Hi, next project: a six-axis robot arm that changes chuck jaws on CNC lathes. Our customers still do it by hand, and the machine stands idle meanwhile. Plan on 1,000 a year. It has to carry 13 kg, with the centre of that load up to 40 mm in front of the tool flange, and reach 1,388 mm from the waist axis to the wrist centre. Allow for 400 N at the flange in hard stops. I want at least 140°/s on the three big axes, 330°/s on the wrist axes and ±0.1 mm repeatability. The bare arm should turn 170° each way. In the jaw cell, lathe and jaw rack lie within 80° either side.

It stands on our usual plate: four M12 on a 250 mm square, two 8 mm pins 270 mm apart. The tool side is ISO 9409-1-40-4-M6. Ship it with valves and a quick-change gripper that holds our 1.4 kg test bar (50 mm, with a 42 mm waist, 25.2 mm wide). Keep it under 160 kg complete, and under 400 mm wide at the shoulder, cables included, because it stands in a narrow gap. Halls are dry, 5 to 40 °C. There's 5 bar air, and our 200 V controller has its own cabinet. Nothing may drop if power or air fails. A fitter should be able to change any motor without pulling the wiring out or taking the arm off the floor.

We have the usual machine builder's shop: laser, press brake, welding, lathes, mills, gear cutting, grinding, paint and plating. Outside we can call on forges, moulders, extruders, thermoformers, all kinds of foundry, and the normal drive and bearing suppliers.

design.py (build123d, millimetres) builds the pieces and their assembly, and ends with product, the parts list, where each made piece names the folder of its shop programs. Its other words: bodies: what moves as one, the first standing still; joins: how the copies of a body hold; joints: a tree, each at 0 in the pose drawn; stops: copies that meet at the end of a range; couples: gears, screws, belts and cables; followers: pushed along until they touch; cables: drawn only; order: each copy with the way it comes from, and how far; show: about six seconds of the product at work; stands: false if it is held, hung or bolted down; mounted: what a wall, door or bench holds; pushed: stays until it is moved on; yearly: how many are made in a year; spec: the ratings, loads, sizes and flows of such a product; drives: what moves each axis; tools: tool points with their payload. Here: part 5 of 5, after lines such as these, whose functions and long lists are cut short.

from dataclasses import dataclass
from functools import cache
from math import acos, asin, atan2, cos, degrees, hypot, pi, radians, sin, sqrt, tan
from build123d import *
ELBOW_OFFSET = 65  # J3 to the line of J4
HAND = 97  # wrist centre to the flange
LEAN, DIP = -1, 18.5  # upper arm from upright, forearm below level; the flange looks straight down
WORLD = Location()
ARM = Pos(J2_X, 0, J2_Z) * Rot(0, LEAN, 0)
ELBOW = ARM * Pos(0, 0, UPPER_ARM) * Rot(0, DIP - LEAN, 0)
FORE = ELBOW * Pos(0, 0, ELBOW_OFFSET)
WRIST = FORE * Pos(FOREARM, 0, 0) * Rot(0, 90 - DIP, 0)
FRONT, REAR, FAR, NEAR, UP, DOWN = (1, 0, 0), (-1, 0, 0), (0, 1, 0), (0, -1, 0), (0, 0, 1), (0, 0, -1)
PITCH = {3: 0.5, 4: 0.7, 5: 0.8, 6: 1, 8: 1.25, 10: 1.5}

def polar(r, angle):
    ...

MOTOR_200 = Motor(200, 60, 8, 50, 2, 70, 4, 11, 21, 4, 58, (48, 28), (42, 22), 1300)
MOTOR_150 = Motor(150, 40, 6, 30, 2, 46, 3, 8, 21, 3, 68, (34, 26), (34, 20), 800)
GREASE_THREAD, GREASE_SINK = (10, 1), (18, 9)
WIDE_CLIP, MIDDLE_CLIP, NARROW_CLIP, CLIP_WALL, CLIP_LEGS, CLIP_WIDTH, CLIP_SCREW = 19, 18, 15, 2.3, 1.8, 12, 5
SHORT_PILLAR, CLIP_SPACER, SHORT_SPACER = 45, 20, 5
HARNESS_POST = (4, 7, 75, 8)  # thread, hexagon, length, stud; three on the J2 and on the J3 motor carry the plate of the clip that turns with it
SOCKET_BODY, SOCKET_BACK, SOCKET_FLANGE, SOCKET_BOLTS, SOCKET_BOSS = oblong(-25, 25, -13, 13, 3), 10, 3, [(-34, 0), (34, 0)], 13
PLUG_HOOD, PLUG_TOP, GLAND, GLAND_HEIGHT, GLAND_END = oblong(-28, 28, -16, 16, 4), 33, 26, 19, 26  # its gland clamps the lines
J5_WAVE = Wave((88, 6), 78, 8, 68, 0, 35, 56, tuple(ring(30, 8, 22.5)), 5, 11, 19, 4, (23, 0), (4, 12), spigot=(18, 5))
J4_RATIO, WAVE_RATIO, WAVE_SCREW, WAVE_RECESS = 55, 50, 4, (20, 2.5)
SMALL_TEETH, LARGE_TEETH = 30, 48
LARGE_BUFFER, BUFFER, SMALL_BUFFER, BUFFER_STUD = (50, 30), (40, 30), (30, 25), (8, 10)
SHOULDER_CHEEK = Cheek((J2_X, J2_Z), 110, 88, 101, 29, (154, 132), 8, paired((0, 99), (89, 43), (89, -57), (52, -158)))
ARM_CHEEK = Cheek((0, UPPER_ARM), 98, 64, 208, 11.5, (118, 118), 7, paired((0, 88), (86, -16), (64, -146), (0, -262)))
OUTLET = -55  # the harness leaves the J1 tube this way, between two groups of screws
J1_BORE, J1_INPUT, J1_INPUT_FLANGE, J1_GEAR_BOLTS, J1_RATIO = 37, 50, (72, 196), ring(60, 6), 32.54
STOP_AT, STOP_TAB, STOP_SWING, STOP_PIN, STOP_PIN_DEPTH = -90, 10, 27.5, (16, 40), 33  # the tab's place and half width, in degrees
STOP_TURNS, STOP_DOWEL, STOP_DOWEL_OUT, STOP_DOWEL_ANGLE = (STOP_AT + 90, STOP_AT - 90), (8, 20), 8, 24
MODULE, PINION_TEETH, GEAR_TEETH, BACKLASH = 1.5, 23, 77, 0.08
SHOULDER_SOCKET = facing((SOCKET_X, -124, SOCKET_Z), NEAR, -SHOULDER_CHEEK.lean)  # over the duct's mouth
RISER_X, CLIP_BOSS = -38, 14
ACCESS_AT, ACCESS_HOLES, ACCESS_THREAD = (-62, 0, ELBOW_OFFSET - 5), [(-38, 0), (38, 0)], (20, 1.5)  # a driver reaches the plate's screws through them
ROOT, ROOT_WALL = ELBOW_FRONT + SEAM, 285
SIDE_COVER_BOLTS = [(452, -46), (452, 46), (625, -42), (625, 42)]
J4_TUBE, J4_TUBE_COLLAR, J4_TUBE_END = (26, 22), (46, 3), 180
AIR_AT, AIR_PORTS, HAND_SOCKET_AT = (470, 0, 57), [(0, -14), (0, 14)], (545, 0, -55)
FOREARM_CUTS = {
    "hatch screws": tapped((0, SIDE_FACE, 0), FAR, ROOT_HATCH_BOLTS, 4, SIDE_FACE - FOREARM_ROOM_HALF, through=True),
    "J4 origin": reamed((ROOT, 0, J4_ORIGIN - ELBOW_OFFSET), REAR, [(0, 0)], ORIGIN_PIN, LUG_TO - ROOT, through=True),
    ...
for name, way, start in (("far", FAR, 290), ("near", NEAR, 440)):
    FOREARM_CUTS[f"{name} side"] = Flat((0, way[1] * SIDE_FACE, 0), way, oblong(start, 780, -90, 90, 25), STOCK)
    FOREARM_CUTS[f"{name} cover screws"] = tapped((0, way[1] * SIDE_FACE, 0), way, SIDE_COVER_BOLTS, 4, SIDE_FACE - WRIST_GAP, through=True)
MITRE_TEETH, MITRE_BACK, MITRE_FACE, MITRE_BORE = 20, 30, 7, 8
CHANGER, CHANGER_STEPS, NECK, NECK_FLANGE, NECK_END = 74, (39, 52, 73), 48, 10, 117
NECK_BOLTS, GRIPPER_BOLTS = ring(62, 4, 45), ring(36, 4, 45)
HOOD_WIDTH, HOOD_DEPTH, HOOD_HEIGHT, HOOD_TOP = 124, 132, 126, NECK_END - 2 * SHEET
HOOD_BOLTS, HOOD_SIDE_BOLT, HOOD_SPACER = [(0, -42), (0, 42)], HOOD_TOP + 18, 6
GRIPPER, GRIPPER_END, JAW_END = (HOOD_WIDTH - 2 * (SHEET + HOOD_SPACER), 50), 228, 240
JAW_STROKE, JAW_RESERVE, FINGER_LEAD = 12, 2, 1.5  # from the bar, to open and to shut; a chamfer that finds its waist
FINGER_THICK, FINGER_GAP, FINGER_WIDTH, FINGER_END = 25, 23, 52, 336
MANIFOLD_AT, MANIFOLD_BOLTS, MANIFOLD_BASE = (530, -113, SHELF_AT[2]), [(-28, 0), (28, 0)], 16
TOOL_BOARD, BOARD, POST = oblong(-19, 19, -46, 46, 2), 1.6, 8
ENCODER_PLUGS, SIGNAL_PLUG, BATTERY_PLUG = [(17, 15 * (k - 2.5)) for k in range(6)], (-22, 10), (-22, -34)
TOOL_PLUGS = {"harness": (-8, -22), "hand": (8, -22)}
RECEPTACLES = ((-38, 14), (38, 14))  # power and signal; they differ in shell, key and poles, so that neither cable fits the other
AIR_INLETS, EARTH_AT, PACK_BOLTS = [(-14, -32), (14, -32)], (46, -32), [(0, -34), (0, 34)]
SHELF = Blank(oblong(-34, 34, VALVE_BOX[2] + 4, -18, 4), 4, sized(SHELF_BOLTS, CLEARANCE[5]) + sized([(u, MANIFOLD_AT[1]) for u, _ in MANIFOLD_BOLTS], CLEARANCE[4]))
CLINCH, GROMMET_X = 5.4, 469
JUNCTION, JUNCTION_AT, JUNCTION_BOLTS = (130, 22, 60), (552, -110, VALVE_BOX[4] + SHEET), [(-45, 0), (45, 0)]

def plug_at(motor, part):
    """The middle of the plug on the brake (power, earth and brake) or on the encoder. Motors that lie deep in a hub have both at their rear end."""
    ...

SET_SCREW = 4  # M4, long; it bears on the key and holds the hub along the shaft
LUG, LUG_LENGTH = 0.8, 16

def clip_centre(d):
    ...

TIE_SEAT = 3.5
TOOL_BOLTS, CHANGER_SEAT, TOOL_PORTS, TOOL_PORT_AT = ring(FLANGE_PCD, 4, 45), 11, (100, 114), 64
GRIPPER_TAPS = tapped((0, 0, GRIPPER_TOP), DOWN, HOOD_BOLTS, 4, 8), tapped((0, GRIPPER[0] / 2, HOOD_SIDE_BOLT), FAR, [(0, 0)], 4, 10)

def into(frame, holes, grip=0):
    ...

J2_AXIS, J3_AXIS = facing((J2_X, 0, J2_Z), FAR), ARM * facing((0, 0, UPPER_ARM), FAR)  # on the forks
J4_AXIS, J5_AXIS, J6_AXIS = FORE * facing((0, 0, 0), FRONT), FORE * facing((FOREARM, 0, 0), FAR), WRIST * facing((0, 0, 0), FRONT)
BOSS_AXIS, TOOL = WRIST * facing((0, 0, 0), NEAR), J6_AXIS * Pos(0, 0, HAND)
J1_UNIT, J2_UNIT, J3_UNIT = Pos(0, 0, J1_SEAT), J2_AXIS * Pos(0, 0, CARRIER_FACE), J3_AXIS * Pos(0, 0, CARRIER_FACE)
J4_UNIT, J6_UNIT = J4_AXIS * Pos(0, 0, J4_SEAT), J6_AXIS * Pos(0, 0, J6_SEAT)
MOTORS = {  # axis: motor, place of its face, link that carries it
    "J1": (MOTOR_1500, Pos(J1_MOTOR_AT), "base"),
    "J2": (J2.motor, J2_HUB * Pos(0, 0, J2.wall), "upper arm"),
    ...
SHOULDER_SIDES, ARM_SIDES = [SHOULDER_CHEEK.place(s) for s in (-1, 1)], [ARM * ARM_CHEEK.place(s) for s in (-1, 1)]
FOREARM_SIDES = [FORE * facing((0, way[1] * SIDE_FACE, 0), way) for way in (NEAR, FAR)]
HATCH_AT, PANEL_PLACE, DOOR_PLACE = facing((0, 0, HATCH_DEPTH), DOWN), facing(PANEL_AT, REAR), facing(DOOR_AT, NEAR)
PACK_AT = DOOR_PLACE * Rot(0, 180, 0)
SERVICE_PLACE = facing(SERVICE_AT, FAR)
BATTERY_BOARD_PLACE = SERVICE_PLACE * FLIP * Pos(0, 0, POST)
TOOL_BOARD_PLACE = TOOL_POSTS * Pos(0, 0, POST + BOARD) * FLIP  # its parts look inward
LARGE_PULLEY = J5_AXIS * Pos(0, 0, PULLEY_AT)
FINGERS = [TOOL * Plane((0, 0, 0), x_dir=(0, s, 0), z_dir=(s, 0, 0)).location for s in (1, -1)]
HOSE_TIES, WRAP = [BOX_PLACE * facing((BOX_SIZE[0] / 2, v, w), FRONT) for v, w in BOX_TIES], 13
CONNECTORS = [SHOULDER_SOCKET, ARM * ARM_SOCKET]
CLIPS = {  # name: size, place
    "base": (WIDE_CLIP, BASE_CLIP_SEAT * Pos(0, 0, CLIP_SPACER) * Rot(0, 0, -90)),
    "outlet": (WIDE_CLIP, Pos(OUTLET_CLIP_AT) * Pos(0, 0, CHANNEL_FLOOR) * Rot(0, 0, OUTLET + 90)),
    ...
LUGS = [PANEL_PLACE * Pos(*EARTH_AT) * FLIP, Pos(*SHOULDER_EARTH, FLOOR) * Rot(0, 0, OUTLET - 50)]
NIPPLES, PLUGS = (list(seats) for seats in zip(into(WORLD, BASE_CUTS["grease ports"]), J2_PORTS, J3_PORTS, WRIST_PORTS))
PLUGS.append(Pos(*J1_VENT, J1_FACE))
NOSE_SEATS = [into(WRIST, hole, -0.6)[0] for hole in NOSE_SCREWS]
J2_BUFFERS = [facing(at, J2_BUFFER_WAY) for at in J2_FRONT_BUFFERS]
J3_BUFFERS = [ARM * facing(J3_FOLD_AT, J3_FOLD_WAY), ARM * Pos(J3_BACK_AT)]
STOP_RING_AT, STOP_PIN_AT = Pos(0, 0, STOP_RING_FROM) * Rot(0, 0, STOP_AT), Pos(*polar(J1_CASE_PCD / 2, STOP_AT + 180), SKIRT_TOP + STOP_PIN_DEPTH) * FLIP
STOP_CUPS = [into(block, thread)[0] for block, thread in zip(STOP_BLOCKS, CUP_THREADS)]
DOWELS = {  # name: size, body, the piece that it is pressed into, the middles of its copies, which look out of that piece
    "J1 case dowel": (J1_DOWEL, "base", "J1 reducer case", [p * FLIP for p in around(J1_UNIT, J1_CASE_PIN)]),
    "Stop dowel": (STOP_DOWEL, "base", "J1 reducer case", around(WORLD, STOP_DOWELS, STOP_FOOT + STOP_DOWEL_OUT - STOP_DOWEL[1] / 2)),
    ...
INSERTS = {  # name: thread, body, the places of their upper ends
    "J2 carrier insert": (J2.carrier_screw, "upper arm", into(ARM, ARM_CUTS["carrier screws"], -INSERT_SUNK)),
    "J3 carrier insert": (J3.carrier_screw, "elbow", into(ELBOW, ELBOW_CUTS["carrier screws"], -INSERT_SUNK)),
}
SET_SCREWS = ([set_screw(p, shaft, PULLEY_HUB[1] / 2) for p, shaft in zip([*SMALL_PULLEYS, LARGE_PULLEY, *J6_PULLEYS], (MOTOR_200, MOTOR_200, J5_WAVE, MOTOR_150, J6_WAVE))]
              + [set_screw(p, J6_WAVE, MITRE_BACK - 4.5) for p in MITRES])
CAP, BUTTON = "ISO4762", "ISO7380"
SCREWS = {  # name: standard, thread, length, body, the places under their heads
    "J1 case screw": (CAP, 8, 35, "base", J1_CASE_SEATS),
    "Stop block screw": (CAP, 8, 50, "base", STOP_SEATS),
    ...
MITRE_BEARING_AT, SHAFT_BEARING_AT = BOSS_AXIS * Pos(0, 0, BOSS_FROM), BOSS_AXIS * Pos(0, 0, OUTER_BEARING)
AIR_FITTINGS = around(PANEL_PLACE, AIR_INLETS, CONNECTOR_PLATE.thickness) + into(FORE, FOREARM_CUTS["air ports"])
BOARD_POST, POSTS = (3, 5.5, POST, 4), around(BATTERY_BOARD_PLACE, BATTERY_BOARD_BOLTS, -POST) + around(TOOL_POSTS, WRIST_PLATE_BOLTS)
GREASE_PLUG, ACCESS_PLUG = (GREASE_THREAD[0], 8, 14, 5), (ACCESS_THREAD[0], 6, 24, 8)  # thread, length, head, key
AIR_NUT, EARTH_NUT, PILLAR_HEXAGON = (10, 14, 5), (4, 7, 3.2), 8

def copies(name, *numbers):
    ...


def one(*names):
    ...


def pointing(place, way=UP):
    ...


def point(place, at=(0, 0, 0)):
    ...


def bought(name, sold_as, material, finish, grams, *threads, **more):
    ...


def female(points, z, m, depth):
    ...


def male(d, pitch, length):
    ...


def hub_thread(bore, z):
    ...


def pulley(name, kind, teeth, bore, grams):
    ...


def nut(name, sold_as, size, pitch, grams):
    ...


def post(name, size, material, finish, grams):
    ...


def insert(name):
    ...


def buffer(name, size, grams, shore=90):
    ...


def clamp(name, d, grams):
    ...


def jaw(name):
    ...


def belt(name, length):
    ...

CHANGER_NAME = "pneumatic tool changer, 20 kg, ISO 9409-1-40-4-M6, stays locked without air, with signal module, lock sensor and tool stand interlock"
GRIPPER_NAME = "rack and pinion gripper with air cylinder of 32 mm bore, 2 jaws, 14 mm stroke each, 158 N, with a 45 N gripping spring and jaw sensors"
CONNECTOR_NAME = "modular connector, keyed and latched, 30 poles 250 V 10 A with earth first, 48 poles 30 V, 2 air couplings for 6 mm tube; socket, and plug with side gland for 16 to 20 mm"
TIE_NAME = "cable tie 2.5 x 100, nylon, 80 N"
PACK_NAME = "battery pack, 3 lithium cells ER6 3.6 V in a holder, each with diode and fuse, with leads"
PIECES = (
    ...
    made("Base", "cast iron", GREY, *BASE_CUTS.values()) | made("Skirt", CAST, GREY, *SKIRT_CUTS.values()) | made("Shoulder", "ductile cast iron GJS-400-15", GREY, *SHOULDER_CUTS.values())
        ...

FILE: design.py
    | {name: {"bought": "hardened dowel pin {} m6 x {}, steel, ISO 8734".format(*size), "material": "bearing steel 100Cr6", "finish": "bright steel", "grams": grams}
       for name, size, grams in (("Stop pin", STOP_PIN, 62), ("Stop dowel", STOP_DOWEL, 8))}
    | insert("J2 carrier insert") | insert("J3 carrier insert")
    | bought("Shaft key", "parallel key DIN6885 A 3 x 3 x 10, steel C45", "steel C45", "bright steel", 0.66)
    | bought("Tube seal", "rotary shaft seal 35 x 47 x 7, type A, nbr", "rubber", "black rubber", 11) | bought("Flange seal", "rotary shaft seal 50 x 58 x 4, nbr", "rubber", "black rubber", 5)
    | bought("Shaft seal", "rotary shaft seal 12 x 22 x 7, type A, nbr", "rubber", "black rubber", 4)
    | pulley("Motor pulley", "flanged", SMALL_TEETH, MOTOR_200.shaft, 22) | pulley("J5 pulley", "plain", LARGE_TEETH, J5_WAVE.shaft, 52)
    | pulley("J6 motor pulley", "flanged", SMALL_TEETH, MOTOR_150.shaft, 24) | pulley("J6 pulley", "plain", SMALL_TEETH, MITRE_BORE, 23)
    | belt("J4 belt", 225) | belt("J5 belt", 387) | belt("J6 belt", 486)
    | bought("Mitre gear", "mitre gear, module 1.5, 20 teeth, bore 8 with keyway, hardened", "alloy steel", "blackened steel", 55, hub_thread(MITRE_BORE, MITRE_BACK - 4.5))
    | bought("Circlip", "external circlip DIN 471 10 x 1", "spring steel", "blackened steel", 0.4, flexible=True)
    | bought("Pinion washer", "large washer ISO 7093 M6", "steel", "zinc steel", 2.8)
    | buffer("J2 buffer", BUFFER, 60) | buffer("J2 rear buffer", LARGE_BUFFER, 90, shore=95) | buffer("J2 middle buffer", SMALL_BUFFER, 32, shore=95) | buffer("J3 buffer", SMALL_BUFFER, 32)
    | bought("Power receptacle", "circular flange receptacle, shell 40, keyed, 31 poles, earth first, 250 V 35 A", "aluminium", "dark grey paint", 95)
    | bought("Signal receptacle", "circular flange receptacle, shell 32, keyed, 55 poles, 30 V 3 A", "aluminium", "dark grey paint", 60)
    | bought("Access plug", "blanking plug M20 x 1.5, with sealing ring", "PA6", "#d2d3d5 plastic", 3, male(*ACCESS_THREAD, ACCESS_PLUG[1]))
    | bought("Hood spacer", f"aluminium round spacer M4 x {HOOD_SPACER}, plain, outside 8", "aluminium", "aluminium", 0.6)
    | bought("Air fitting", "push-in bulkhead union for 6 mm tube, M10 x 1", "brass", "nickel", 14, male(10, 1, 12))
    | nut("Fitting nut", "lock nut M10 x 1", AIR_NUT, 1, 4)
    | bought("Harness socket", CONNECTOR_NAME, "PBT", "dark grey plastic", 55) | bought("Harness plug", CONNECTOR_NAME, "PBT", "dark grey plastic", 75)
    | post("Harness post", HARNESS_POST, "steel", "zinc steel", 25)
    | nut("Short pillar", f"hexagon spacer M5 x {SHORT_PILLAR}, female both ends", (CLIP_SCREW, PILLAR_HEXAGON, SHORT_PILLAR), PITCH[5], 16)
    | bought("Clip spacer", f"aluminium round spacer M5 x {CLIP_SPACER}, plain, outside 10", "aluminium", "aluminium", 3)
    | bought("Short spacer", f"aluminium round spacer M5 x {SHORT_SPACER}, plain, outside 10", "aluminium", "aluminium", 0.8)
    | clamp("Wide clip", WIDE_CLIP, 12) | clamp("Middle clip", MIDDLE_CLIP, 11) | clamp("Narrow clip", NARROW_CLIP, 10)
    | bought("Earth lug", "crimp ring terminal M4", "copper", "bright steel", 1)
    | bought("Grease nipple", "cone-headed grease nipple M10 x 1", "steel", "zinc steel", 7, male(*GREASE_THREAD, 5.5))
    | bought("Grease plug", "screw plug DIN 908 M10 x 1, with sealing ring", "steel", "zinc steel", 7, male(*GREASE_THREAD, GREASE_PLUG[1]))
    | bought("Signal socket", "circular panel socket, keyed, 19 poles, 30 V, M16 x 1.5", "brass", "nickel", 20, male(16, 1.5, 12))
    | bought("Battery holder", PACK_NAME, "PP", "black plastic", 12) | bought("Cell", PACK_NAME, "steel", "purple plastic", 17)
    | post("Board post", BOARD_POST, "brass", "brass", 1.6)
    | bought("Tie mount", "screw-on cable tie mount", "PA6", "#e8e2c8 plastic", 1)
    | bought("Hose tie", TIE_NAME, "PA6", "#e8e2c8 plastic", 0.2, flexible=True)
    | bought("Grommet", "rubber grommet, 18 mm hole, 14 mm bore", "rubber", "black rubber", 2)
    | bought("Valve manifold", "manifold with two 5/2 double solenoid valves, 24 V 0.4 W, non-return valve and pressure switch", "aluminium", "#ecebe6 plastic", 110)
    | bought("Junction block", "signal junction block, 8 ports, 24 V 2 A", "PBT", "dark grey plastic", 160, female(JUNCTION_BOLTS, 0, 4, -9))
    | bought("Changer master", CHANGER_NAME, "aluminium", "aluminium", 380) | bought("Changer lock ring", CHANGER_NAME, "steel", "dark grey steel", 170)
    | bought("Changer tool plate", CHANGER_NAME, "aluminium", "aluminium", 190, female(NECK_BOLTS, CHANGER_STEPS[2], 5, 10)) | bought("Changer signal module", CHANGER_NAME, "PBT", "#e6e6ea plastic", 50)
    | bought("Gripper", GRIPPER_NAME, "aluminium", "aluminium", 1200, *[holes.threads() for holes in GRIPPER_TAPS])
    | jaw("Front jaw") | jaw("Rear jaw")
    | bought("Test bar", "ground test bar, 50 mm, with a waist for the gripper", "steel", "bright steel", 1360, prop=True)
    | {"Set screw": {"bought": f"ISO4026 M4x{SET_SCREW}"}, "Nose screw": {"bought": f"ISO4026 M4x{SET_SCREW}", "finish": "zinc steel"}, "Tie mount screw": {"bought": "TAPPING 2.9x9.5"}, "Clinch nut": {"bought": "CLINCH M4"},
       "Earth nut": {"bought": "ISO4032 M4"}, "Slot washer": {"bought": "ISO7089 M4"}, "Transport washer": {"bought": "ISO7089 M8", "finish": "brass"}}
    | {name: {"bought": f"{kind} M{m}x{length}", "finish": "brass" if "ransport" in name else "blackened steel" if kind == CAP else "zinc steel"} for name, (kind, m, length, _, _) in SCREWS.items()}
)


def motor_part(part, axis):
    return f"{part} {MOTORS[axis][0].watts} W-{2 if axis in ('J2', 'J5') else 1}"


def motor_case(axis):
    return [motor_part(part, axis) for part in ("Motor", "Brake", "Encoder")]


BODIES = {
    "base": one("Base"),
    "stop ring": one("Stop ring"),
    "shoulder": one("Shoulder", "Skirt", "Shoulder lid", "J1 reducer carrier", "Tube O-ring", "J1 tube", "J1 liner", "Stop pin", "J2 reducer case", "J2 sleeve", "J2 liner", "J2 bearing inner ring")
    + ["Wide clip-2", "Harness socket-1", "Harness plug-1", "Earth lug-2", "Grease plug-5", "J2 rear buffer-1", "J2 middle buffer-1"] + copies("J2 buffer", 1, 2)
    + copies("Shoulder gasket", 1, 2) + copies("Shoulder cover", 1, 2) + copies("Transport washer", 1, 2, 3, 4),
    "upper arm": one("Upper arm", "Arm hatch", "J2 reducer carrier", "J2 O-ring", "J2 motor O-ring", "J2 bearing outer ring", "J2 harness plate", "J3 reducer case", "J3 sleeve", "J3 liner", "J3 bearing inner ring")
    + motor_case("J2") + copies("Harness post", 1, 2, 3) + ["Clip spacer-2", "Wide clip-3", "Harness socket-2", "Harness plug-2"]
    + copies("Arm gasket", 1, 2) + copies("Arm cover", 1, 2) + copies("J3 buffer", 1, 2) + copies("Middle clip", 1, 2) + ["Grease nipple-2", "Grease plug-2"],

    "elbow": one("Elbow housing", "Elbow lid", "J3 reducer carrier", "J3 O-ring", "J3 motor O-ring", "J3 bearing outer ring", "J3 harness plate", "J4 reducer case", "J4 motor plate", "J4 belt", "Short pillar", "Narrow clip")
    + motor_case("J3") + motor_case("J4") + copies("Harness post", 4, 5, 6) + copies("Slot washer", 1, 2, 3, 4) + copies("Access plug", 1, 2) + ["Short spacer-1", "Middle clip-3", "Grease nipple-3", "Grease plug-3"],
    "forearm": one("Forearm", "J4 reducer output", "J4 tube", "Crotch plate", "Forearm hatch", "J5 reducer case", "J5 bearing outer ring", "J5 motor plate", "J6 motor plate", "J5 belt", "J6 belt", "Tool board",
                   "Signal socket", "Valve shelf", "Valve box", "Valve manifold", "Junction block") + motor_case("J5") + motor_case("J6") + copies("Forearm cover", 1, 2) + copies("Slot washer", *range(5, 13))
    + copies("Board post", 5, 6, 7, 8) + copies("Air fitting", 3, 4) + copies("Clinch nut", 1, 2) + copies("Grommet", 1, 2) + ["Short pillar-2", "Narrow clip-2"]
    + copies("Tie mount", 1, 2) + copies("Tie mount screw", 1, 2) + copies("Hose tie", 1, 2),
    "wrist": one("Wrist housing", "J5 reducer output", "Wrist boss", "J5 bearing inner ring", "J6 reducer case", "Wrist cap", "Flange seal", "Shaft seal", "Mitre bearing outer ring", "Shaft bearing outer ring")
    + copies("Nose screw", 1, 2) + ["Grease nipple-4", "Grease plug-4"],
    "flange": one("Tool flange", "J6 reducer output", "Changer master", "Changer lock ring", "Changer tool plate", "Changer signal module", "Tool neck", "Gripper hood", "Hood sides", "Hood spacer", "Gripper", "Test bar")
    + ["Grommet-3"],
    "front jaw": one("Front jaw", "Finger"),
    "rear jaw": ["Rear jaw-1", "Finger-2"],
    "J1 input": one("J1 reducer input", "Centre gear", "Gear bearing inner ring"),
    "J1 rotor": [motor_part("Rotor", "J1"), *one("Pinion", "Pinion washer")],
    "J2 rotor": [motor_part("Rotor", "J2"), "J2 reducer input-1"],
    "J3 rotor": [motor_part("Rotor", "J3"), "J3 reducer input-1"],
    "J4 input": one("J4 reducer input", "Hollow pulley"),
    "J4 rotor": [motor_part("Rotor", "J4"), "Motor pulley-1", "Set screw-1"],
    "J5 input": ["J5 reducer input-1", "J5 pulley-1", "Set screw-3"],
    "J5 rotor": [motor_part("Rotor", "J5"), "Motor pulley-2", "Set screw-2"],
    "J6 input": ["J6 reducer input-1", "Mitre gear-2", "Set screw-7"],
    "J6 shaft": ["Bevel shaft-1", "Mitre gear-1", "J6 pulley-1", "Circlip-1", *copies("Set screw", 5, 6), *copies("Shaft key", 1, 2), *one("Mitre bearing inner ring", "Shaft bearing inner ring")],
    "J6 rotor": [motor_part("Rotor", "J6"), "J6 motor pulley-1", "Set screw-4"],
}
for name, (_, _, _, body, _) in SCREWS.items():
    BODIES[body] += copies(name)
for name, (_, body, *_) in (DOWELS | INSERTS).items():
    BODIES[body] += copies(name)


def hinge(name, on, moves, place, travel=None, now=0):
    return {"name": name, "type": "hinge", "on": on, "moves": moves, "at": point(place), "axis": pointing(place)} | ({"range": [v - now for v in travel]} if travel else {})


JOINTS = [  # the ranges of J1 to J6 are the controller's; J1 has its stop behind them, J2 and J3 their buffers
    hinge("J1", "base", "shoulder", J1_UNIT, (-190, 190)),
    hinge("J2", "shoulder", "upper arm", J2_AXIS, (-90, 150), LEAN),
    hinge("J3", "upper arm", "elbow", J3_AXIS, (-10, 157.5), 90 + DIP - LEAN),
    hinge("J4", "elbow", "forearm", J4_UNIT, (-200, 200)),
    hinge("J5", "forearm", "wrist", J5_AXIS, (-120, 120), 90 - DIP),
    hinge("J6", "wrist", "flange", J6_UNIT, (-360, 360)),
    hinge("J1 input", "base", "J1 input", J1_UNIT),
    hinge("stop ring", "base", "stop ring", STOP_RING_AT, (-STOP_SWING, STOP_SWING)),
    hinge("J4 input", "elbow", "J4 input", J4_UNIT),
    hinge("J5 input", "forearm", "J5 input", LARGE_PULLEY),
    hinge("J6 input", "wrist", "J6 input", J6_UNIT),
    hinge("J6 shaft", "wrist", "J6 shaft", MITRE_BEARING_AT),
    *[hinge(f"{axis} rotor", link, f"{axis} rotor", place) for axis, (_, place, link) in MOTORS.items()],
    *[{"name": body, "type": "slide", "on": "flange", "moves": body, "at": point(place, (FINGER_GAP, GRIPPER_END, 0)), "axis": pointing(place, FRONT), "range": [-JAW_RESERVE, JAW_STROKE]}
      for body, place in zip(("front jaw", "rear jaw"), FINGERS)],
]


def geared(follows, axis, ratio, output):
    return {"follows": follows, "drive": axis, "ratio": ratio, "between": one(f"{axis} reducer input", f"{axis} reducer {output}"), "unit": True}


COUPLES = [
    geared("J1 input", "J1", J1_RATIO, "carrier"),
    {"follows": "J1 rotor", "drive": "J1 input", "ratio": -GEAR_TEETH / PINION_TEETH, "between": one("Pinion", "Centre gear")},
    geared("J2 rotor", "J2", 160, "carrier"),  # J2 and J3: the motor rides on the carrier, so the ratio is one less than the reducer's
    geared("J3 rotor", "J3", 125, "carrier"),
    geared("J4 input", "J4", -J4_RATIO, "output"),
    {"follows": "J4 rotor", "drive": "J4 input", "between": one("Motor pulley", "Hollow pulley"), "belt": "J4 belt-1"},
    geared("J5 input", "J5", -WAVE_RATIO, "output"),
    {"follows": "J5 rotor", "drive": "J5 input", "between": ["Motor pulley-2", "J5 pulley-1"], "belt": "J5 belt-1"},
    geared("J6 input", "J6", -WAVE_RATIO, "output"),
    {"follows": "J6 shaft", "drive": "J6 input", "ratio": -1, "between": copies("Mitre gear", 1, 2)},
    {"follows": "J6 rotor", "drive": "J6 shaft", "between": one("J6 motor pulley", "J6 pulley"), "belt": "J6 belt-1"},  # it also turns once for each turn of J5
    {"follows": "rear jaw", "drive": "front jaw", "ratio": 1, "between": one("Rear jaw", "Front jaw"), "unit": True},
]
# The lesser of what the reducer bears and what the motor gives through it: rated and peak N m, degrees a second
RATINGS = {"J1": (415, 1225, 234), "J2": (600, 1500, 164), "J3": (235, 610, 219), "J4": (39, 118, 375), "J5": (25, 56, 375), "J6": (16, 34, 720)}
DRIVES = [{"joint": axis, "by": [motor_part("Motor", axis), motor_part("Rotor", axis)], "rated": rated, "peak": peak, "speed": speed, "brake": True} | ({"with": "J5"} if axis == "J6" else {})
          for axis, (rated, peak, speed) in RATINGS.items()]
DRIVES.append({"joint": "front jaw", "by": one("Gripper", "Front jaw"), "rated": 158, "peak": 190, "speed": 100})  # N at 5 and at 6 bar, mm a second


# ---------------------------------------------------------------- order of assembly
def put(names, place=None, way=UP, travel=300):
    names = [n if n[0] == "@" or n.rpartition("-")[2].isdigit() else f"{n}-1" for n in ([names] if isinstance(names, str) else names)]
    return {"put": names} | ({"from": pointing(place, way), "travel": travel} if place else {})


def drive(name, *numbers, travel=300):
    return put(copies(name, *numbers), SCREWS[name][4][numbers[0] - 1 if numbers else 0], UP, travel)


def thread(name, *path):
    return {"put": [name], "path": [[round(v, 2) for v in leg] for leg in path]}


def group(name, *steps):
    return {"group": name, "steps": list(steps)}


def whole_motor(axis):
    return [*motor_case(axis), motor_part("Rotor", axis)]


def whole_reducer(axis, output="output"):
    return [f"{axis} reducer {part}" for part in ("case", output, "input")]


def rings(name, k=1):
    return [f"{name} inner ring-{k}", f"{name} outer ring-{k}"]


def tighten(k):
    return put(f"Set screw-{k}", SET_SCREWS[k - 1], UP, 40)


def pin(name):
    return [put(copy, place, UP, 40) for copy, place in zip(copies(name), DOWELS[name][3])]


def grease(k):
    return [put(f"Grease nipple-{k}", NIPPLES[k - 1], UP, 60), put(f"Grease plug-{k}", PLUGS[k - 1], UP, 60)]


def wind_in(name):
    return put(copies(name), INSERTS[name][2][0], UP, 60)


def pivot_steps(axis, link, place, ports, posts, *clip):
    """The link comes down between the cheeks, 3 clear of each; the reducer goes straight through the far one onto it.
    The harness is laid through the hub; the motor follows beside it from the near side, then bearing and sleeve over its plug, and the clip is shut on it."""
    return [
        put(link, WORLD, UP, 400),
        group(f"{axis} reducer", put(whole_reducer(axis, "carrier")[:2]), *pin(f"{axis} case dowel"), *pin(f"{axis} carrier dowel"), put(f"{axis} O-ring", place, DOWN, 30), *grease(ports)),
        put(f"@{axis} reducer", place), drive(f"{axis} case screw"), drive(f"{axis} carrier screw"),
        group(f"{axis} drive", put(whole_motor(axis)), put(f"{axis} motor O-ring", place, UP, 50), put(f"{axis} reducer input", place, UP, 50), drive(f"{axis} input screw"),
              put(copies("Harness post", *posts), place, DOWN, 100)),
        put(f"@{axis} drive", place, DOWN), drive(f"{axis} motor screw"), put(rings(f"{axis} bearing"), place, DOWN),
        group(f"{axis} sleeve", put(f"{axis} sleeve"), put(f"{axis} liner", place, UP, 60)), put(f"@{axis} sleeve", place, DOWN), drive(f"{axis} sleeve screw"),
        put(f"{axis} harness plate", place, DOWN), drive(f"{axis} post screw"), *[put(part, place, DOWN) for part in clip], drive(f"{axis} clip screw"),
    ]


def connect(k, link):
    return [put([f"Harness socket-{k}", f"Harness plug-{k}"], CONNECTORS[k - 1]), drive(f"{link} socket screw")]


def motor_group(axis, pulley, set_screw):
    place = MOTORS[axis][1]
    return group(f"{axis} drive", put(whole_motor(axis)), put(f"{axis} motor plate", place, UP, 40), drive(f"{axis} motor screw"), put(pulley, place, UP, 40), tighten(set_screw))


def pillar_steps(link, pillar, clip, *path):
    """Clip and pillar go in through an opening, and are screwed on from outside."""
    place, name = CLIPS[link.lower()][1], f"{link} clip"
    return [group(name, put(pillar), put(clip, place, UP, 30), drive(f"{name} screw")), thread(f"@{name}", *path), drive(f"{link} pillar screw")]


def cover_steps(name, sides, count, gasket=None):
    steps = []
    for k, side in enumerate(sides):
        steps += [put(f"{part}-{k + 1}", side) for part in (gasket, name) if part] + [drive(f"{name} screw", *range(k * count + 1, (k + 1) * count + 1))]
    return steps


ORDER = [
    put("Base"), put("Tube seal", WORLD, DOWN),
    group("J1 reducer", put(whole_reducer("J1", "carrier")), *pin("J1 case dowel"), put("J1 O-ring", WORLD, DOWN, 60), put("Centre gear", WORLD, DOWN, 40), drive("J1 gear screw"),
          put(rings("Gear bearing"), WORLD, DOWN, 40), *pin("J1 carrier dowel"), put("Grease plug-5", WORLD, UP, 30)),
    put("@J1 reducer", WORLD), drive("J1 case screw"), *pin("Stop dowel"),
    *[step for k, cup in enumerate(STOP_CUPS, 1) for step in (group(f"stop {k}", put(f"Stop block-{k}"), put(f"Stop cup-{k}", cup, UP, 60), drive("Stop cup screw", k, travel=80)), put(f"@stop {k}", WORLD))],
    drive("Stop block screw"), put("Stop ring", WORLD),
    group("J1 drive", put(whole_motor("J1")), put("J1 motor O-ring", WORLD, UP, 50), put("Pinion", WORLD, UP, 50), put("Pinion washer", WORLD, UP, 30), drive("Pinion screw")),
    put("@J1 drive", WORLD, DOWN), drive("J1 motor screw"), *grease(1), put("Clip spacer-1", WORLD, FAR), thread("Wide clip-1", (0, 8, 0), (0, 0, -300)), drive("Base clip screw"),
    group("shoulder", put("Shoulder"), put("Stop pin", WORLD, DOWN, 40), group("skirt", put("Skirt"), *pin("Skirt dowel")), put("@skirt", WORLD, DOWN), drive("Skirt screw", travel=400)),
    put("@shoulder", WORLD), drive("J1 carrier screw", travel=400),
    put("Tube O-ring", WORLD), group("J1 tube", put("J1 tube"), put("J1 liner", WORLD, UP, 160)), put("@J1 tube", WORLD, UP, 500), drive("Tube screw"), put("Earth lug-2", WORLD), drive("Shoulder earth screw"),
    put("Wide clip-2", WORLD), drive("Outlet clip screw"), put("Shoulder lid", WORLD), drive("Shoulder lid screw"), *[put(f"J2 buffer-{k + 1}", place, UP, 60) for k, place in enumerate(J2_BUFFERS)],
    put("J2 rear buffer", WORLD, UP, 60), put("J2 middle buffer", WORLD, UP, 60), put(copies("Transport washer", 1, 2), WORLD, NEAR), drive("Transport screw", 1, 2), put(copies("Transport washer", 3, 4), WORLD, FAR), drive("Transport screw", 3, 4),
    group("upper arm", put("Upper arm"), wind_in("J2 carrier insert")),
    *pivot_steps("J2", "@upper arm", J2_AXIS, 2, (1, 2, 3), "Clip spacer-2", "Wide clip-3"), *connect(1, "Shoulder"), put("Middle clip-1", ARM, FAR), drive("Arm clip screw"),
    *[put(f"J3 buffer-{k + 1}", place, UP, 60) for k, place in enumerate(J3_BUFFERS)], group("elbow", put("Elbow housing"), wind_in("J3 carrier insert")),
    *pivot_steps("J3", "@elbow", J3_AXIS, 3, (4, 5, 6), "Short spacer", "Middle clip-3"), put("Middle clip-2", ARM, NEAR), drive("Cheek clip screw"),
    *connect(2, "Arm"), put("Arm hatch", ARM, FAR), drive("Arm hatch screw"),
    group("J4 reducer", put(whole_reducer("J4")), put("Hollow pulley", J4_AXIS, DOWN, 40), drive("Hollow pulley screw")), put("@J4 reducer", J4_AXIS), drive("J4 case screw"),
    # the J4 belt is hung on the hollow pulley, the drive is slid into its loop and pressed down with 120 N, and the plate's screws are tightened through the access holes
    motor_group("J4", "Motor pulley-1", 1), thread("@J4 drive", Vector(pointing(ELBOW, REAR)) * 26, Vector(pointing(ELBOW)) * 200), put("J4 belt") | {"in_place": "threaded"},
    put(copies("Slot washer", 1, 2, 3, 4), J4_AXIS, DOWN), drive("J4 plate screw"), put(copies("Access plug", 1, 2), J4_AXIS, DOWN, 60), put("J4 tube", J4_AXIS),
    *pillar_steps("Elbow", "Short pillar-1", "Narrow clip-1", (0, -20, 0), Vector(pointing(ELBOW)) * 200),
    group("forearm", put("Forearm"), *pin("J4 dowel")), put("@forearm", J4_AXIS), drive("J4 output screw", travel=600), put("Crotch plate", J4_AXIS), drive("Crotch screw"),  # the output's screws are seen and started through the hatch
    group("hatch", put("Short pillar-2"), put("Narrow clip-2", WORLD, NEAR, 30), drive("Forearm clip screw"), put("Forearm hatch", WORLD, FAR, 30), drive("Forearm pillar screw")),
    put("@hatch", WORLD, FAR), drive("Hatch screw"),
    group("wrist housing", put("Wrist housing"), *pin("J5 dowel"), *grease(4), *[put(f"Nose screw-{k + 1}", place, UP, 20) for k, place in enumerate(NOSE_SEATS)]), put("@wrist housing", J4_AXIS),
    put(whole_reducer("J5"), J5_AXIS), drive("J5 case screw"), drive("J5 output screw"),
    # the J5 bearing is pressed on to the boss at the bench; a stepped sleeve then pushes its outer ring and the boss home together
    group("wrist boss", put("Wrist boss"), put(rings("J5 bearing"), BOSS_AXIS, UP, 40), put("Shaft seal", BOSS_AXIS, DOWN, 30), group("bevel shaft", put("Bevel shaft"), put(rings("Mitre bearing"), BOSS_AXIS, UP, 80)),
          put("@bevel shaft", BOSS_AXIS, DOWN, 80), put(rings("Shaft bearing"), BOSS_AXIS, UP, 40),
          put("Circlip", BOSS_AXIS, UP, 40), put(copies("Shaft key", 1, 2), BOSS_AXIS, FRONT, 40), put("Mitre gear-1", BOSS_AXIS, DOWN, 40), tighten(6)),
    put("@wrist boss", BOSS_AXIS), drive("Boss screw"),
    group("J6 reducer", put(whole_reducer("J6")), put("Mitre gear-2", J6_AXIS, DOWN, 40), tighten(7)), put("@J6 reducer", J6_AXIS),
    put("Wrist cap", J6_AXIS), drive("Cap screw"), put("Flange seal", J6_AXIS), group("tool flange", put("Tool flange"), *pin("J6 dowel")), put("@tool flange", J6_AXIS), drive("Flange screw"),
    put("J5 pulley", J5_AXIS), tighten(3), put("J6 pulley", BOSS_AXIS), tighten(5),
    motor_group("J5", "Motor pulley-2", 2), put("@J5 drive", J5_AXIS), put(copies("Slot washer", 5, 6, 7, 8), J5_AXIS), drive("Wrist plate screw", 1, 2, 3, 4), put("J5 belt") | {"in_place": "threaded"},
    motor_group("J6", "J6 motor pulley", 4), put("@J6 drive", BOSS_AXIS), put(copies("Slot washer", 9, 10, 11, 12), BOSS_AXIS), drive("Wrist plate screw", 5, 6, 7, 8), put("J6 belt") | {"in_place": "threaded"},
    put(copies("Board post", 5, 6, 7, 8), J5_AXIS), put("Tool board", J5_AXIS), drive("Tool board screw"), put(copies("Air fitting", 3, 4), FORE), put("Signal socket", FORE, DOWN, 60), drive("Forearm transport screw"),
    group("connector plate", put("Connector plate"), put(["Power receptacle", "Signal receptacle"], PANEL_PLACE), drive("Receptacle screw"), put(copies("Air fitting", 1, 2), PANEL_PLACE),
          put(copies("Fitting nut", 1, 2), PANEL_PLACE, DOWN, 40), drive("Earth screw"), put("Earth lug-1", PANEL_PLACE, DOWN, 40), put("Earth nut", PANEL_PLACE, DOWN, 40)),
    put("@connector plate", PANEL_PLACE), drive("Panel screw"),
    put("Bottom plate", HATCH_AT), drive("Bottom screw"),
    group("service cover", put("Service cover"), put(copies("Board post", 1, 2, 3, 4), BATTERY_BOARD_PLACE), put("Battery board", BATTERY_BOARD_PLACE), drive("Battery board screw")),
    put("@service cover", SERVICE_PLACE), drive("Service screw"),
    group("battery", put("Battery cover"), put(["Battery holder", *copies("Cell", 1, 2, 3)], PACK_AT), drive("Holder screw")), put("@battery", DOOR_PLACE), drive("Door screw"),
    put("Elbow lid", ELBOW), drive("Elbow lid screw"), *cover_steps("Shoulder cover", SHOULDER_SIDES, len(SHOULDER_CHEEK.screws), "Shoulder gasket"),
    *cover_steps("Arm cover", ARM_SIDES, len(ARM_CHEEK.screws), "Arm gasket"), *cover_steps("Forearm cover", FOREARM_SIDES, len(SIDE_COVER_BOLTS)),
    group("valve box", put("Valve box"), put(copies("Clinch nut", 1, 2), FORE, DOWN, 30), put("Grommet-1", FORE, DOWN, 20), put("Grommet-2", FORE, UP, 20), put("Junction block", FORE, FAR, 60), drive("Junction screw"),
          put(copies("Tie mount", 1, 2), FORE, FRONT, 30), put(copies("Tie mount screw", 1, 2), FORE, FRONT, 30),
          put("Valve shelf", FORE), put("Valve manifold", FORE), drive("Manifold screw")),
    put("@valve box", FORE), drive("Shelf screw"), put(copies("Hose tie", 1, 2)) | {"in_place": "tied"},
    put(["Changer master", "Changer lock ring", "Changer tool plate", "Changer signal module"], TOOL), drive("Changer screw"),
    group("neck", put("Tool neck"), *pin("Neck dowel")), put("@neck", TOOL), drive("Neck screw"),
    group("gripper", put(["Gripper", "Front jaw", "Rear jaw"]), put("Hood sides", TOOL, DOWN), put("Hood spacer", TOOL, REAR, 100), drive("Hood side screw"),
          group("hood", put("Gripper hood"), put("Grommet-3", TOOL, DOWN, 20)), put("@hood", TOOL, DOWN), drive("Hood screw")),
    put("@gripper", TOOL), drive("Gripper screw"),
    put("Finger-1", FINGERS[0], FRONT, 100), drive("Front finger screw"), put("Test bar", FINGERS[1], FRONT, 100), put("Finger-2", FINGERS[1], FRONT, 100), drive("Rear finger screw"),
]
JOINS = [
    *[[f"{name} outer ring-1", f"{seat}-1", "press"] for name, seat in (("J2 bearing", "Upper arm"), ("J3 bearing", "Elbow housing"), ("J5 bearing", "Forearm"),
                                                                      ("Mitre bearing", "Wrist boss"), ("Shaft bearing", "Wrist boss"))],
    *[[f"{name} inner ring-1", f"{seat}-1", "press"] for name, seat in (("Gear bearing", "Centre gear"), ("J5 bearing", "Wrist boss"), ("Mitre bearing", "Bevel shaft"), ("Shaft bearing", "Bevel shaft"))],
    ["J1 liner-1", "J1 tube-1", "press"], *[[f"{axis} liner-1", f"{axis} sleeve-1", how] for axis in ("J2", "J3") for how in ("press", "snap")], ["Stop pin-1", "Shoulder-1", "press"],
    *[[copy, f"{seat}-1", "press"] for name, (_, _, seat, _) in DOWELS.items() for copy in copies(name)],
    ["Tube seal-1", "Base-1", "press"], ["Flange seal-1", "Wrist cap-1", "press"], ["Shaft seal-1", "Wrist boss-1", "press"], *[[nut, "Valve box-1", "press"] for nut in copies("Clinch nut", 1, 2)],
]

# ---------------------------------------------------------------- harness
LINKS = {"base": WORLD, "shoulder": WORLD, "upper arm": ARM, "elbow": ELBOW, "forearm": FORE, "wrist": WRIST, "flange": WRIST}
# The harness is of fine-stranded ETFE wires, loose in their sleeves. It twists over about 500 at J1 and 340 at J4, where a loop and a bow give it the length that twisting takes.
# At J2 and J3 it bends, at a radius of 30 or more, in a free loop under the near cover, between a clamp on the fork and one on the motor; beyond that nothing moves against plug or link
LANES = {  # diameter, and its place in the wide, the middle and the narrow clips
    "air 1": (6, (-4, -5), (5.3, -2.6), (-1.1, -4.3)), "air 2": (6, (-2.7, 0.5), (-5.5, -2.3), (-1.9, 4)), "tool": (5, (-3.8, 5.8), (-0.1, -2.7), (-4.9, -0.5)),
    "J6 power": (4.5, (6.5, 3.1), (-2.8, 6), (5.2, 0.1)), "J6 encoder": (4, (0.2, 4.2), (-2.1, 1.4), (1, 0.1)),
    "J5 power": (4.5, (3.6, 6.2), (-6, 2.9), (3.2, 4)), "J5 encoder": (4, (0.1, -7.4), (6.5, 2.4), (3.8, -3.9)),
    "J4 power": (4.5, (2.6, 0.7), (2.1, 1.5)), "J4 encoder": (4, (-6.9, 2.7), (-2.6, -6.4)), "J3 power": (5, (6.8, -1.6), (1.9, 6.1)), "J3 encoder": (4, (-7.3, -1.3), (2.3, -6.5)),
    "J2 power": (5, (4.1, -5.6)), "J2 encoder": (4, (0.5, -3.1)), "earth": (3, (0, 7.8)),
}
J2_LOOP = ((5, 49, 18), (16, 69, 17), (26, 90, 15), (27, 113, 13), (18, 135, 11), (3, 153, 9))  # from the shoulder's socket; 163 long, over 104 to 148
J3_LOOP = ((-7, 31, 0), (-22, 52, 0), (-36, 73, 0), (-41, 99, 0), (-31, 123, 0), (-14, 142, 0))  # from the cheek's clip; 182 long, over 149 to 157
ACROSS, ONWARD = Vector(polar(1, OUTLET + 90)), Vector(polar(1, OUTLET))


def on(link, *points, frame=None):
    return [(link, ((LINKS[link] if frame is None else frame) * Pos(p)).position) for p in points]


def cable(d, finish, *runs):
    way = [station for run in runs for station in run]
    legs = [(b - a).normalized() for (_, a), (_, b) in zip(way, way[1:])]
    headings = [2 * legs[0] - (legs[0] + legs[1]).normalized(), *[a + b for a, b in zip(legs, legs[1:])], 2 * legs[-1] - (legs[-1] + legs[-2]).normalized()]
    return {"d": d, "finish": finish, "through": [[link, [round(v, 1) for v in p], [round(v, 3) for v in h.normalized()]] for (link, p), h in zip(way, headings)]}


def past(name, link, *points):
    """Points from the middle of a clip."""
    d, place = CLIPS[name]
    return on(link, *points, frame=place * Pos(clip_centre(d)))


def clipped(name, link, along):
    """Three points of the centre line, through a clip."""
    return past(name, link, *[(0, s * along, 0) for s in (-1, 0, 1)])


def beside(line, across, lane):
    """The points of a lane along a centre line, which carries across with it without twist."""
    way, across = [], Vector(across)
    for (_, before), (link, here), (_, after) in zip(line[:1] + line, line, line[1:] + line[-1:]):
        ahead = sum((leg.normalized() for leg in (here - before, after - here) if leg.length), Vector()).normalized()
        across = (across - ahead * across.dot(ahead)).normalized()
        way.append((link, here + across * lane[0] + ahead.cross(across) * lane[1]))
    return way


def harness(name, until):
    """One line of the bundle, from the base's clip to the J1 tube's mouth, J2, J3, the elbow or the forearm, in its sections between the connectors."""
    lanes, outward = LANES[name][1:], lambda r, z: ONWARD * r + Vector(0, 0, z)

    def fan(axis, clip, *sections):
        """Side by side between the liner and the motor of that axis, in the order that they have in its clip."""
        order = sorted((n for n in LANES if len(LANES[n]) > 2 and axis not in n), key=lambda n: LANES[n][clip][0])
        share = 2 * order.index(name) / (len(order) - 1) - 1
        return [(x, y, z) for r, y, middle, spread in sections for x, z in [polar(r, middle - spread * share)]]

    def socket(k, link):
        return on(link, (0, 0, -SOCKET_BACK), frame=CONNECTORS[k])

    def gland(k, link):
        return on(link, (0, GLAND_END - 8, GLAND_HEIGHT), (0, GLAND_END, GLAND_HEIGHT), frame=CONNECTORS[k])

    loop = clipped("base", "base", 12) + on("base", (66, -61, 44), (98, -24, 42), (96, 22, 44), (64, 48, 50), (26, 40, 66), (5, 15, 94), (0, 0, 134), (0, 0, 165), (0, 0, 200))
    first = beside(loop[::-1], ACROSS, (lanes[0][0], -lanes[0][1]))[::-1]
    outlet = on("shoulder", (0, 0, 240), (0, 0, 260), (0, 0, 272), outward(2.4, 284), outward(9, 293.5), outward(19, 299)) + clipped("outlet", "shoulder", -14)
    duct = on("shoulder", outward(78, 300.5), (53, -80, 301), (56, -97, 308)) + socket(0, "shoulder")
    first += beside(outlet + duct, ACROSS, lanes[0])[:3 if until == "J1" else None]
    if until == "J1":
        return [first]
    loop = on("shoulder", *J2_LOOP, frame=SHOULDER_SOCKET)
    line = gland(0, "shoulder") + loop[:4] + [("upper arm", p) for _, p in loop[4:]] + clipped("J2", "upper arm", 6)
    second = beside(line + past("J2", "upper arm", (0, 16, -4), (0, 26, -16), (0, 27, -34)), pointing(SHOULDER_SOCKET, FRONT), lanes[0])
    if until == "J2":
        return [first, second[:len(line)]]
    second += on("upper arm", *fan("J2", 1, (41, -71, 90, 28), (41, -57, 90, 34), (52, -37, 94, 30), (82, -29, 102, 15)))
    second += beside(clipped("arm", "upper arm", -10) + on("upper arm", (RISER_X, -30, 171), (RISER_X, -19, 183)) + socket(1, "upper arm"), FRONT, lanes[1])
    riser = on("upper arm", (RISER_X, 19, 250), (-34, -12, 290), (-28, -55, 322), (-24, -88, 345), (-15, -109, 375))
    loop = past("cheek", "upper arm", *J3_LOOP)
    line = gland(1, "upper arm") + riser + clipped("cheek", "upper arm", 6) + loop[:4] + [("elbow", p) for _, p in loop[4:]] + clipped("J3", "elbow", 6)
    third = beside(line + past("J3", "elbow", (0, 17, -4), (0, 25, -14), (0, 27, -26)), FRONT, lanes[1])
    if until == "J3":
        return [first, second, third[:len(line)]]
    third += on("elbow", *fan("J3", 2, (32, -66, 82, 20), (37, -43, 87, 32), (50, -24, 78, 26)))
    if until == "elbow":
        return [first, second, third]
    bow = on("forearm", (ROOT, 0, 0), (296, 0, -3), (326, -4, -20), (356, -4, -20), (380, 3, -5))
    line = on("elbow", (44, -6, ELBOW_OFFSET - 3)) + clipped("elbow", "elbow", -12) + on("elbow", (130, 1, ELBOW_OFFSET), (J4_TUBE_END - 4, 0, ELBOW_OFFSET), (225, 0, ELBOW_OFFSET))
    return [first, second, third + beside(line + bow + clipped("forearm", "forearm", -10), NEAR, lanes[2])]


def inner(name, finish, start, until, *end):
    sections = harness(name, until)
    sections[0] = start + sections[0]
    sections[-1] += [station for run in end for station in run]
    return [cable(LANES[name][0], finish, section) for section in sections]


def plugged(axis, part, *lead):
    """The last points of a cable, relative to its plug, in the frame of the motor."""
    motor, place, link = MOTORS[axis]
    return [(link, (place * Pos(plug_at(motor, part)) * Pos(p)).position) for p in (*lead, (0, 0, 0))]


def from_panel(u, v, *points):
    mouth = (PANEL_PLACE * Pos(u, v, -10)).position
    return on("base", mouth, mouth + Vector(25, 0, 0), *points)


def power_lead(k):
    u, v = RECEPTACLES[0]
    du, dv = polar(10, 60 * k)
    return from_panel(u + du, v + dv, (-140, -52 + du, 66 - dv), (-65, -67 + du, 52 - dv))


def from_board(u, v, *heights):
    return on("base", *[point(BATTERY_BOARD_PLACE, (u, v, z)) for z in heights])


def encoder_lead(k):
    return from_board(*ENCODER_PLUGS[k], BOARD, 20) + on("base", (-4 - k, 60, 52 + 11 * k), (-17 - k, 26, 38 + 4 * k), (-26 - k, -18, 32 + 3 * k), (-22 - k, -54, 36 + 3 * k))


def at_manifold(*offset):
    return Vector(MANIFOLD_AT) + Vector(offset) + Vector(0, 0, SHELF.thickness)


def board_plug(name, *heights):
    return [("forearm", (TOOL_BOARD_PLACE * Pos(*TOOL_PLUGS[name], z)).position) for z in heights]


BLACK, BLUE, HOSE, SHEATH, EARTH = "black rubber", "#20304c plastic", "#e8e4c4 plastic", "#8d9094 plastic", "#9bb53a plastic"
CABLES = [
    cable(5, BLACK, from_panel(*RECEPTACLES[0], (-165, -8, 58), (-138, 26, 32), (-108, 34, 16), (-76, 20, 12)), plugged("J1", "power", (-9, 5, -19))),
    *inner("J2 power", BLACK, power_lead(1), "J2", on("upper arm", (13, -136, 53), (34, -129, 57), (49, -122, 33), (42, -110, 10), (34, -94, 0)), plugged("J2", "power")),
    *inner("J3 power", BLACK, power_lead(2), "J3", on("elbow", (15, -112, 32), (35, -114, 32), (47, -110, 11), (41, -99, -3), (30, -85, -5)), plugged("J3", "power")),
    *inner("J4 power", BLACK, power_lead(3), "elbow", on("elbow", (52, -22, 60)), plugged("J4", "power", (-19, -8, -26))),
    *inner("J5 power", BLACK, power_lead(4), "forearm", on("forearm", (452, -4, 14), (500, -12, 38)), plugged("J5", "power", (-6, 24, 0))),
    *inner("J6 power", BLACK, power_lead(5), "forearm", on("forearm", (446, 10, 12)), plugged("J6", "power", (-5, -24, 0))),
    cable(4, SHEATH, from_board(*ENCODER_PLUGS[0], BOARD, 26), on("base", (-10, 62, 48), (-80, 56, 43)), plugged("J1", "encoder", (-5, 26, 0))),
    *inner("J2 encoder", SHEATH, encoder_lead(1), "J2", on("upper arm", (-9, -134, 51), (-28, -130, 51), (-42, -122, 32), (-41, -108, 10), (-34, -90, 1)), plugged("J2", "encoder")),
    *inner("J3 encoder", SHEATH, encoder_lead(2), "J3", on("elbow", (0, -120, 33), (-22, -116, 37), (-38, -106, 16), (-33, -86, 2)), plugged("J3", "encoder")),
    *inner("J4 encoder", SHEATH, encoder_lead(3), "elbow", on("elbow", (30, -22, 62)), plugged("J4", "encoder", (-20, -10, -20))),
    *inner("J5 encoder", SHEATH, encoder_lead(4), "forearm", on("forearm", (452, -16, 16), (500, -33, 33)), plugged("J5", "encoder", (-9, 26, 0))),
    *inner("J6 encoder", SHEATH, encoder_lead(5), "forearm", on("forearm", (446, 22, 12)), plugged("J6", "encoder", (-4, -24, 0))),
    cable(8, SHEATH, from_panel(RECEPTACLES[1][0] - 6, RECEPTACLES[1][1] + 6, (-125, 62, 68), (-75, 64, 92), (-38, 68, 108)), from_board(*SIGNAL_PLUG, 16, BOARD)),
    *[cable(2, finish, on("base", *[point(PACK_AT, p) for p in ((-22, 27 * k, 8), (-30, 20 * k - 8, 22))], (-145, -25, 42 + 2 * k), (-128, 55, 42 + 2 * k), (-60, 74, 56 + 2 * k)),
           from_board(BATTERY_PLUG[0] - 1.25 * k, BATTERY_PLUG[1], 16, BOARD)) for k, finish in ((1, "red plastic"), (-1, "black plastic"))],
    cable(3, EARTH, from_panel(RECEPTACLES[0][0], RECEPTACLES[0][1] - 12, (-190, 0, 98), (-208, 48, 104), (-224, 62, 110), point(LUGS[0], (LUG_LENGTH - 3, 0, 2.6)))),
    *inner("earth", EARTH, on("base", point(LUGS[0], (LUG_LENGTH - 3, 0, 2.6)), (-215, 60, 124), (-185, 40, 128), (-150, -40, 112), (-100, -68, 78), (-40, -68, 54)), "J1",
          on("shoulder", (-3, 5, 288), (0, 15, 298), point(LUGS[1], (LUG_LENGTH - 3, 0, 2.6)))),
    *inner("tool", SHEATH, from_panel(RECEPTACLES[1][0] + 6, RECEPTACLES[1][1] - 6, (-165, 8, 78), (-140, -46, 72), (-85, -68, 58)), "forearm", on("forearm", (440, 14, -10), (466, 22, -27)), board_plug("harness", 26, BOARD)),
    cable(5, SHEATH, board_plug("hand", BOARD, 24), on("forearm", (512, 22, -32), (530, 6, -37)), [("forearm", (into(FORE, FOREARM_CUTS["hand socket"])[0] * Pos(0, 0, -10)).position)]),
    *[hose for name, (u, v), (_, y) in zip(("air 1", "air 2"), AIR_INLETS, AIR_PORTS)
      for hose in inner(name, "#3d7fc4 plastic", from_panel(u, v, (-165, u - 20, 114), (-125, 0.4 * u - 64, 96), (-70, 0.4 * u - 70, 60)), "forearm",
                        on("forearm", (450, 0.4 * y, 10), (AIR_AT[0], y, 34), (AIR_AT[0], y, AIR_AT[2] - 8)))],

    # the cell's own lines, outside, from the forearm on. While they are fitted, the controller's working limit for J6 is 90 each way
    cable(5, BLACK, on("forearm", (JUNCTION_AT[0] - JUNCTION[0] / 2, -108, -26), (GROMMET_X + 4, -108, -40), (GROMMET_X + 3, -108, -58), (484, -98, -78), (526, -70, -92), (556, -30, -98), (548, -6, -86), (HAND_SOCKET_AT[0], 0, -66))),
    cable(5, BLACK, on("forearm", (JUNCTION_AT[0] - JUNCTION[0] / 2, -103, -16), (GROMMET_X + 1, -104, -32), (GROMMET_X, -105, -58), (474, -102, -86), (495, -92, -98), (512, -70, -84), (526, -36, -84), (540, -10, -84), (HAND_SOCKET_AT[0], 0, -66))),
    cable(WRAP, HOSE, on("forearm", (653, -108, 100), (658, -108, 73), *[point(tie, (0, 0, TIE_SEAT + 2.6 + WRAP / 2)) for tie in [FORE.inverse() * p for p in HOSE_TIES]]),
          on("wrist", (82, -105, -48), (150, -100, -63), (196, -95, -52), (215, -90, -14), (197, -85, 35), (150, -80, 57), (110, -70, 48)), on("flange", (90, -60, 8), (92, -44, -34), (HAND + 14, -12, -50))),
    *[cable(4, HOSE, on("forearm", at_manifold(46, v, 8), (600, -110 + v, 78 + v), (626, -108 + v, 100 + v), (644, -108 + v / 2, 108), (656, -108 + v / 2, 92))) for v in (-6.5, 6.5)],
    *[cable(4, HOSE, on("forearm", at_manifold(19, v, 24.5), (574, -111 + v, 88), (602, -107 + v, 85), (630, -106 + v / 2, 98), (651, -107 + v / 3, 96))) for v in (-6.5, 6.5)],
    *[cable(6, HOSE, on("forearm", (AIR_AT[0], y, AIR_AT[2] + 12), (AIR_AT[0] + 6, y - 4, 92), (MANIFOLD_AT[0] + u - 12, y - 20, 94), at_manifold(u, 52, 10), at_manifold(u, 21, 8)))
      for u, (_, y) in zip((-12, 12), AIR_PORTS)],
    cable(3.5, HOSE, on("forearm", (JUNCTION_AT[0] + 50, -108, 6), (618, -108, 26), (629, -108, 54), (624, -110, 72), (598, -113, 72), at_manifold(33, 0, 5))),  # to the solenoids
    cable(9, BLUE, on("forearm", (JUNCTION_AT[0] + JUNCTION[0] / 2 - 8, -108, 7), (630, -108, 36), (635, -108, 62), (662, -112, 84), (704, -110, 58), (742, -100, 6)),
          on("wrist", (82, -80, 72), (150, -54, 91), (180, -24, 82), (162, -18, 54)), on("flange", (130, -40, 44), (108, -50, 24), (HAND + 17, -48, 2))),
    cable(6, BLUE, on("flange", (HAND + 68, -48, 0), (HAND + 92, -45, 0), (HAND + HOOD_TOP, -42, 0), (HAND + HOOD_TOP + 22, -36, 0), (HAND + HOOD_TOP + 40, -25, 0))),
    *[cable(4, HOSE, on("flange", (*polar(41, angle), TOOL_PORT_AT), (*polar(56, angle + 12), TOOL_PORT_AT + 7), (-42, 26 + k, 86 + 2 * k), (-39, 6 + 2 * k, 100), (-37.5, 2.2 * k, HOOD_TOP + 3),
                        (-36, 5 * k, HOOD_TOP + 20), (-25, 8 * k, HOOD_TOP + 32), frame=TOOL)) for k, angle in zip((1, -1), TOOL_PORTS)],
]

product = {
    "name": "Six-axis robot arm, 13 kg, 1,388 mm reach",
    "yearly": 1000,
    "pieces": PIECES,
    "bodies": BODIES,
    "joins": JOINS,
    "joints": JOINTS,
    "stops": [*[{"joint": f"{end.lower()} jaw", "at": JAW_STROKE, "between": one(f"{end} jaw", "Gripper")} for end in ("Front", "Rear")],
              {"joint": "front jaw", "at": -JAW_RESERVE, "between": one("Front jaw", "Rear jaw")},  # the bar stops them 2 short of it, and takes their whole force
              *[{"joint": "stop ring", "at": side * STOP_SWING, "between": ["Stop ring-1", f"Stop cup-{k}"]} for k, side in ((1, 1), (2, -1))]],
    "followers": [{"joint": "stop ring", "between": one("Stop ring", "Stop pin"), "pushed": True}],
    "couples": COUPLES,
    "drives": DRIVES,
    "tools": [{"on": "Tool flange-1", "at": point(TOOL), "payload_kg": 13}],  # with at most 19.3 N m at J4 and J5 and 11 at J6: the cell's 4 kg tool may hold 2 kg level in its fingers
    # Grease: J1 is filled at the base and vented on top of its reducer, J2 and J3 through their carriers under the far covers; the wrist housing, whose joints get a liquid sealant, is a third full of semi-fluid gear grease
    # Supply, all from the controller in its own cabinet:
    #   six servo amplifiers, 200 V: J1 and J2 8 A (24 A peak, 1 mm2), J3 5 A (15 A, 0.75 mm2), J4 and J5 1.4 A, J6 1.2 A (0.5 mm2), fused there; Power receptacle, one sleeve of ETFE wires a motor
    #   earth: Power receptacle to the stud on the Connector plate, a lead from there to the Shoulder, and a core to each motor's frame, which bonds the link that carries it
    #   brakes, 24 V 2.4 A in all, from the controller's brake output; Power receptacle, two cores in each power cable
    #   encoders, 5 V 0.6 A and a serial pair each; Signal receptacle to the Battery board, one encoder cable a motor
    #   encoder backup, 3.6 V 0.2 mA from the three cells, through the Battery board into each encoder cable; the encoders read it and warn below 3.1 V
    #   tool, 24 V 1 A, eight inputs and eight outputs; Signal receptacle, tool cable, Tool board (fuse, clamp diodes), Signal socket-1, Junction block, the solenoids, the pressure switch, and through the tool changer its lock sensor and the jaw sensors
    #   air, 5 bar: supply and exhaust lines from the Connector plate to the Valve manifold; one valve locks the tool changer, the other works the gripper through it; if the air fails, the non-return valve and the gripping spring keep the work
    #   the emergency stop, guard door and enabling switch are two-channel inputs of the controller: it cuts the amplifiers and drops the brakes
    "cables": CABLES,
    "order": ORDER,
    "show": [
        {"move": {"J2": -14, "J3": -22, "J5": 36}, "seconds": 1},
        {"move": {"J1": 70, "J2": 10, "J3": -10, "J5": 0, "J6": 80}, "seconds": 1.3},
        {"move": {"J2": 28, "J3": -14, "J5": -14}, "seconds": 0.8},
        {"move": {"J1": 10, "J2": -10, "J3": -45, "J4": 90, "J5": -100, "J6": 0}, "seconds": 1.4},
        {"move": {"J1": -35, "J2": 15, "J3": -30, "J4": -45, "J5": 30, "J6": -80}, "seconds": 1.2},
        {"move": {"J1": 0, "J2": 0, "J3": 0, "J4": 0, "J5": 0, "J6": 0}, "seconds": 1.1},
    ],
    "stands": False,
    "mounted": ["Base-1"],
    "spec": {
        "grams": 137000,  # 130 kg, and an estimate of 7 kg for the cell's tool and valve box
        "volts": 200,
        "mates": [["Tool flange-1", "PCD 40"], ["Base-1", "holes 250"]],
        "loads": [{"on": "Tool flange-1", "newtons": 400, "way": list(DOWN), "at": point(TOOL)}],  # the payload at 3 g
        "flows": [{"of": "air", "bar": 5, "in": point(AIR_FITTINGS[0], (0, 0, 12)), "out": point(AIR_FITTINGS[2], (0, 0, 12)), "bore": 4}],
    },
}
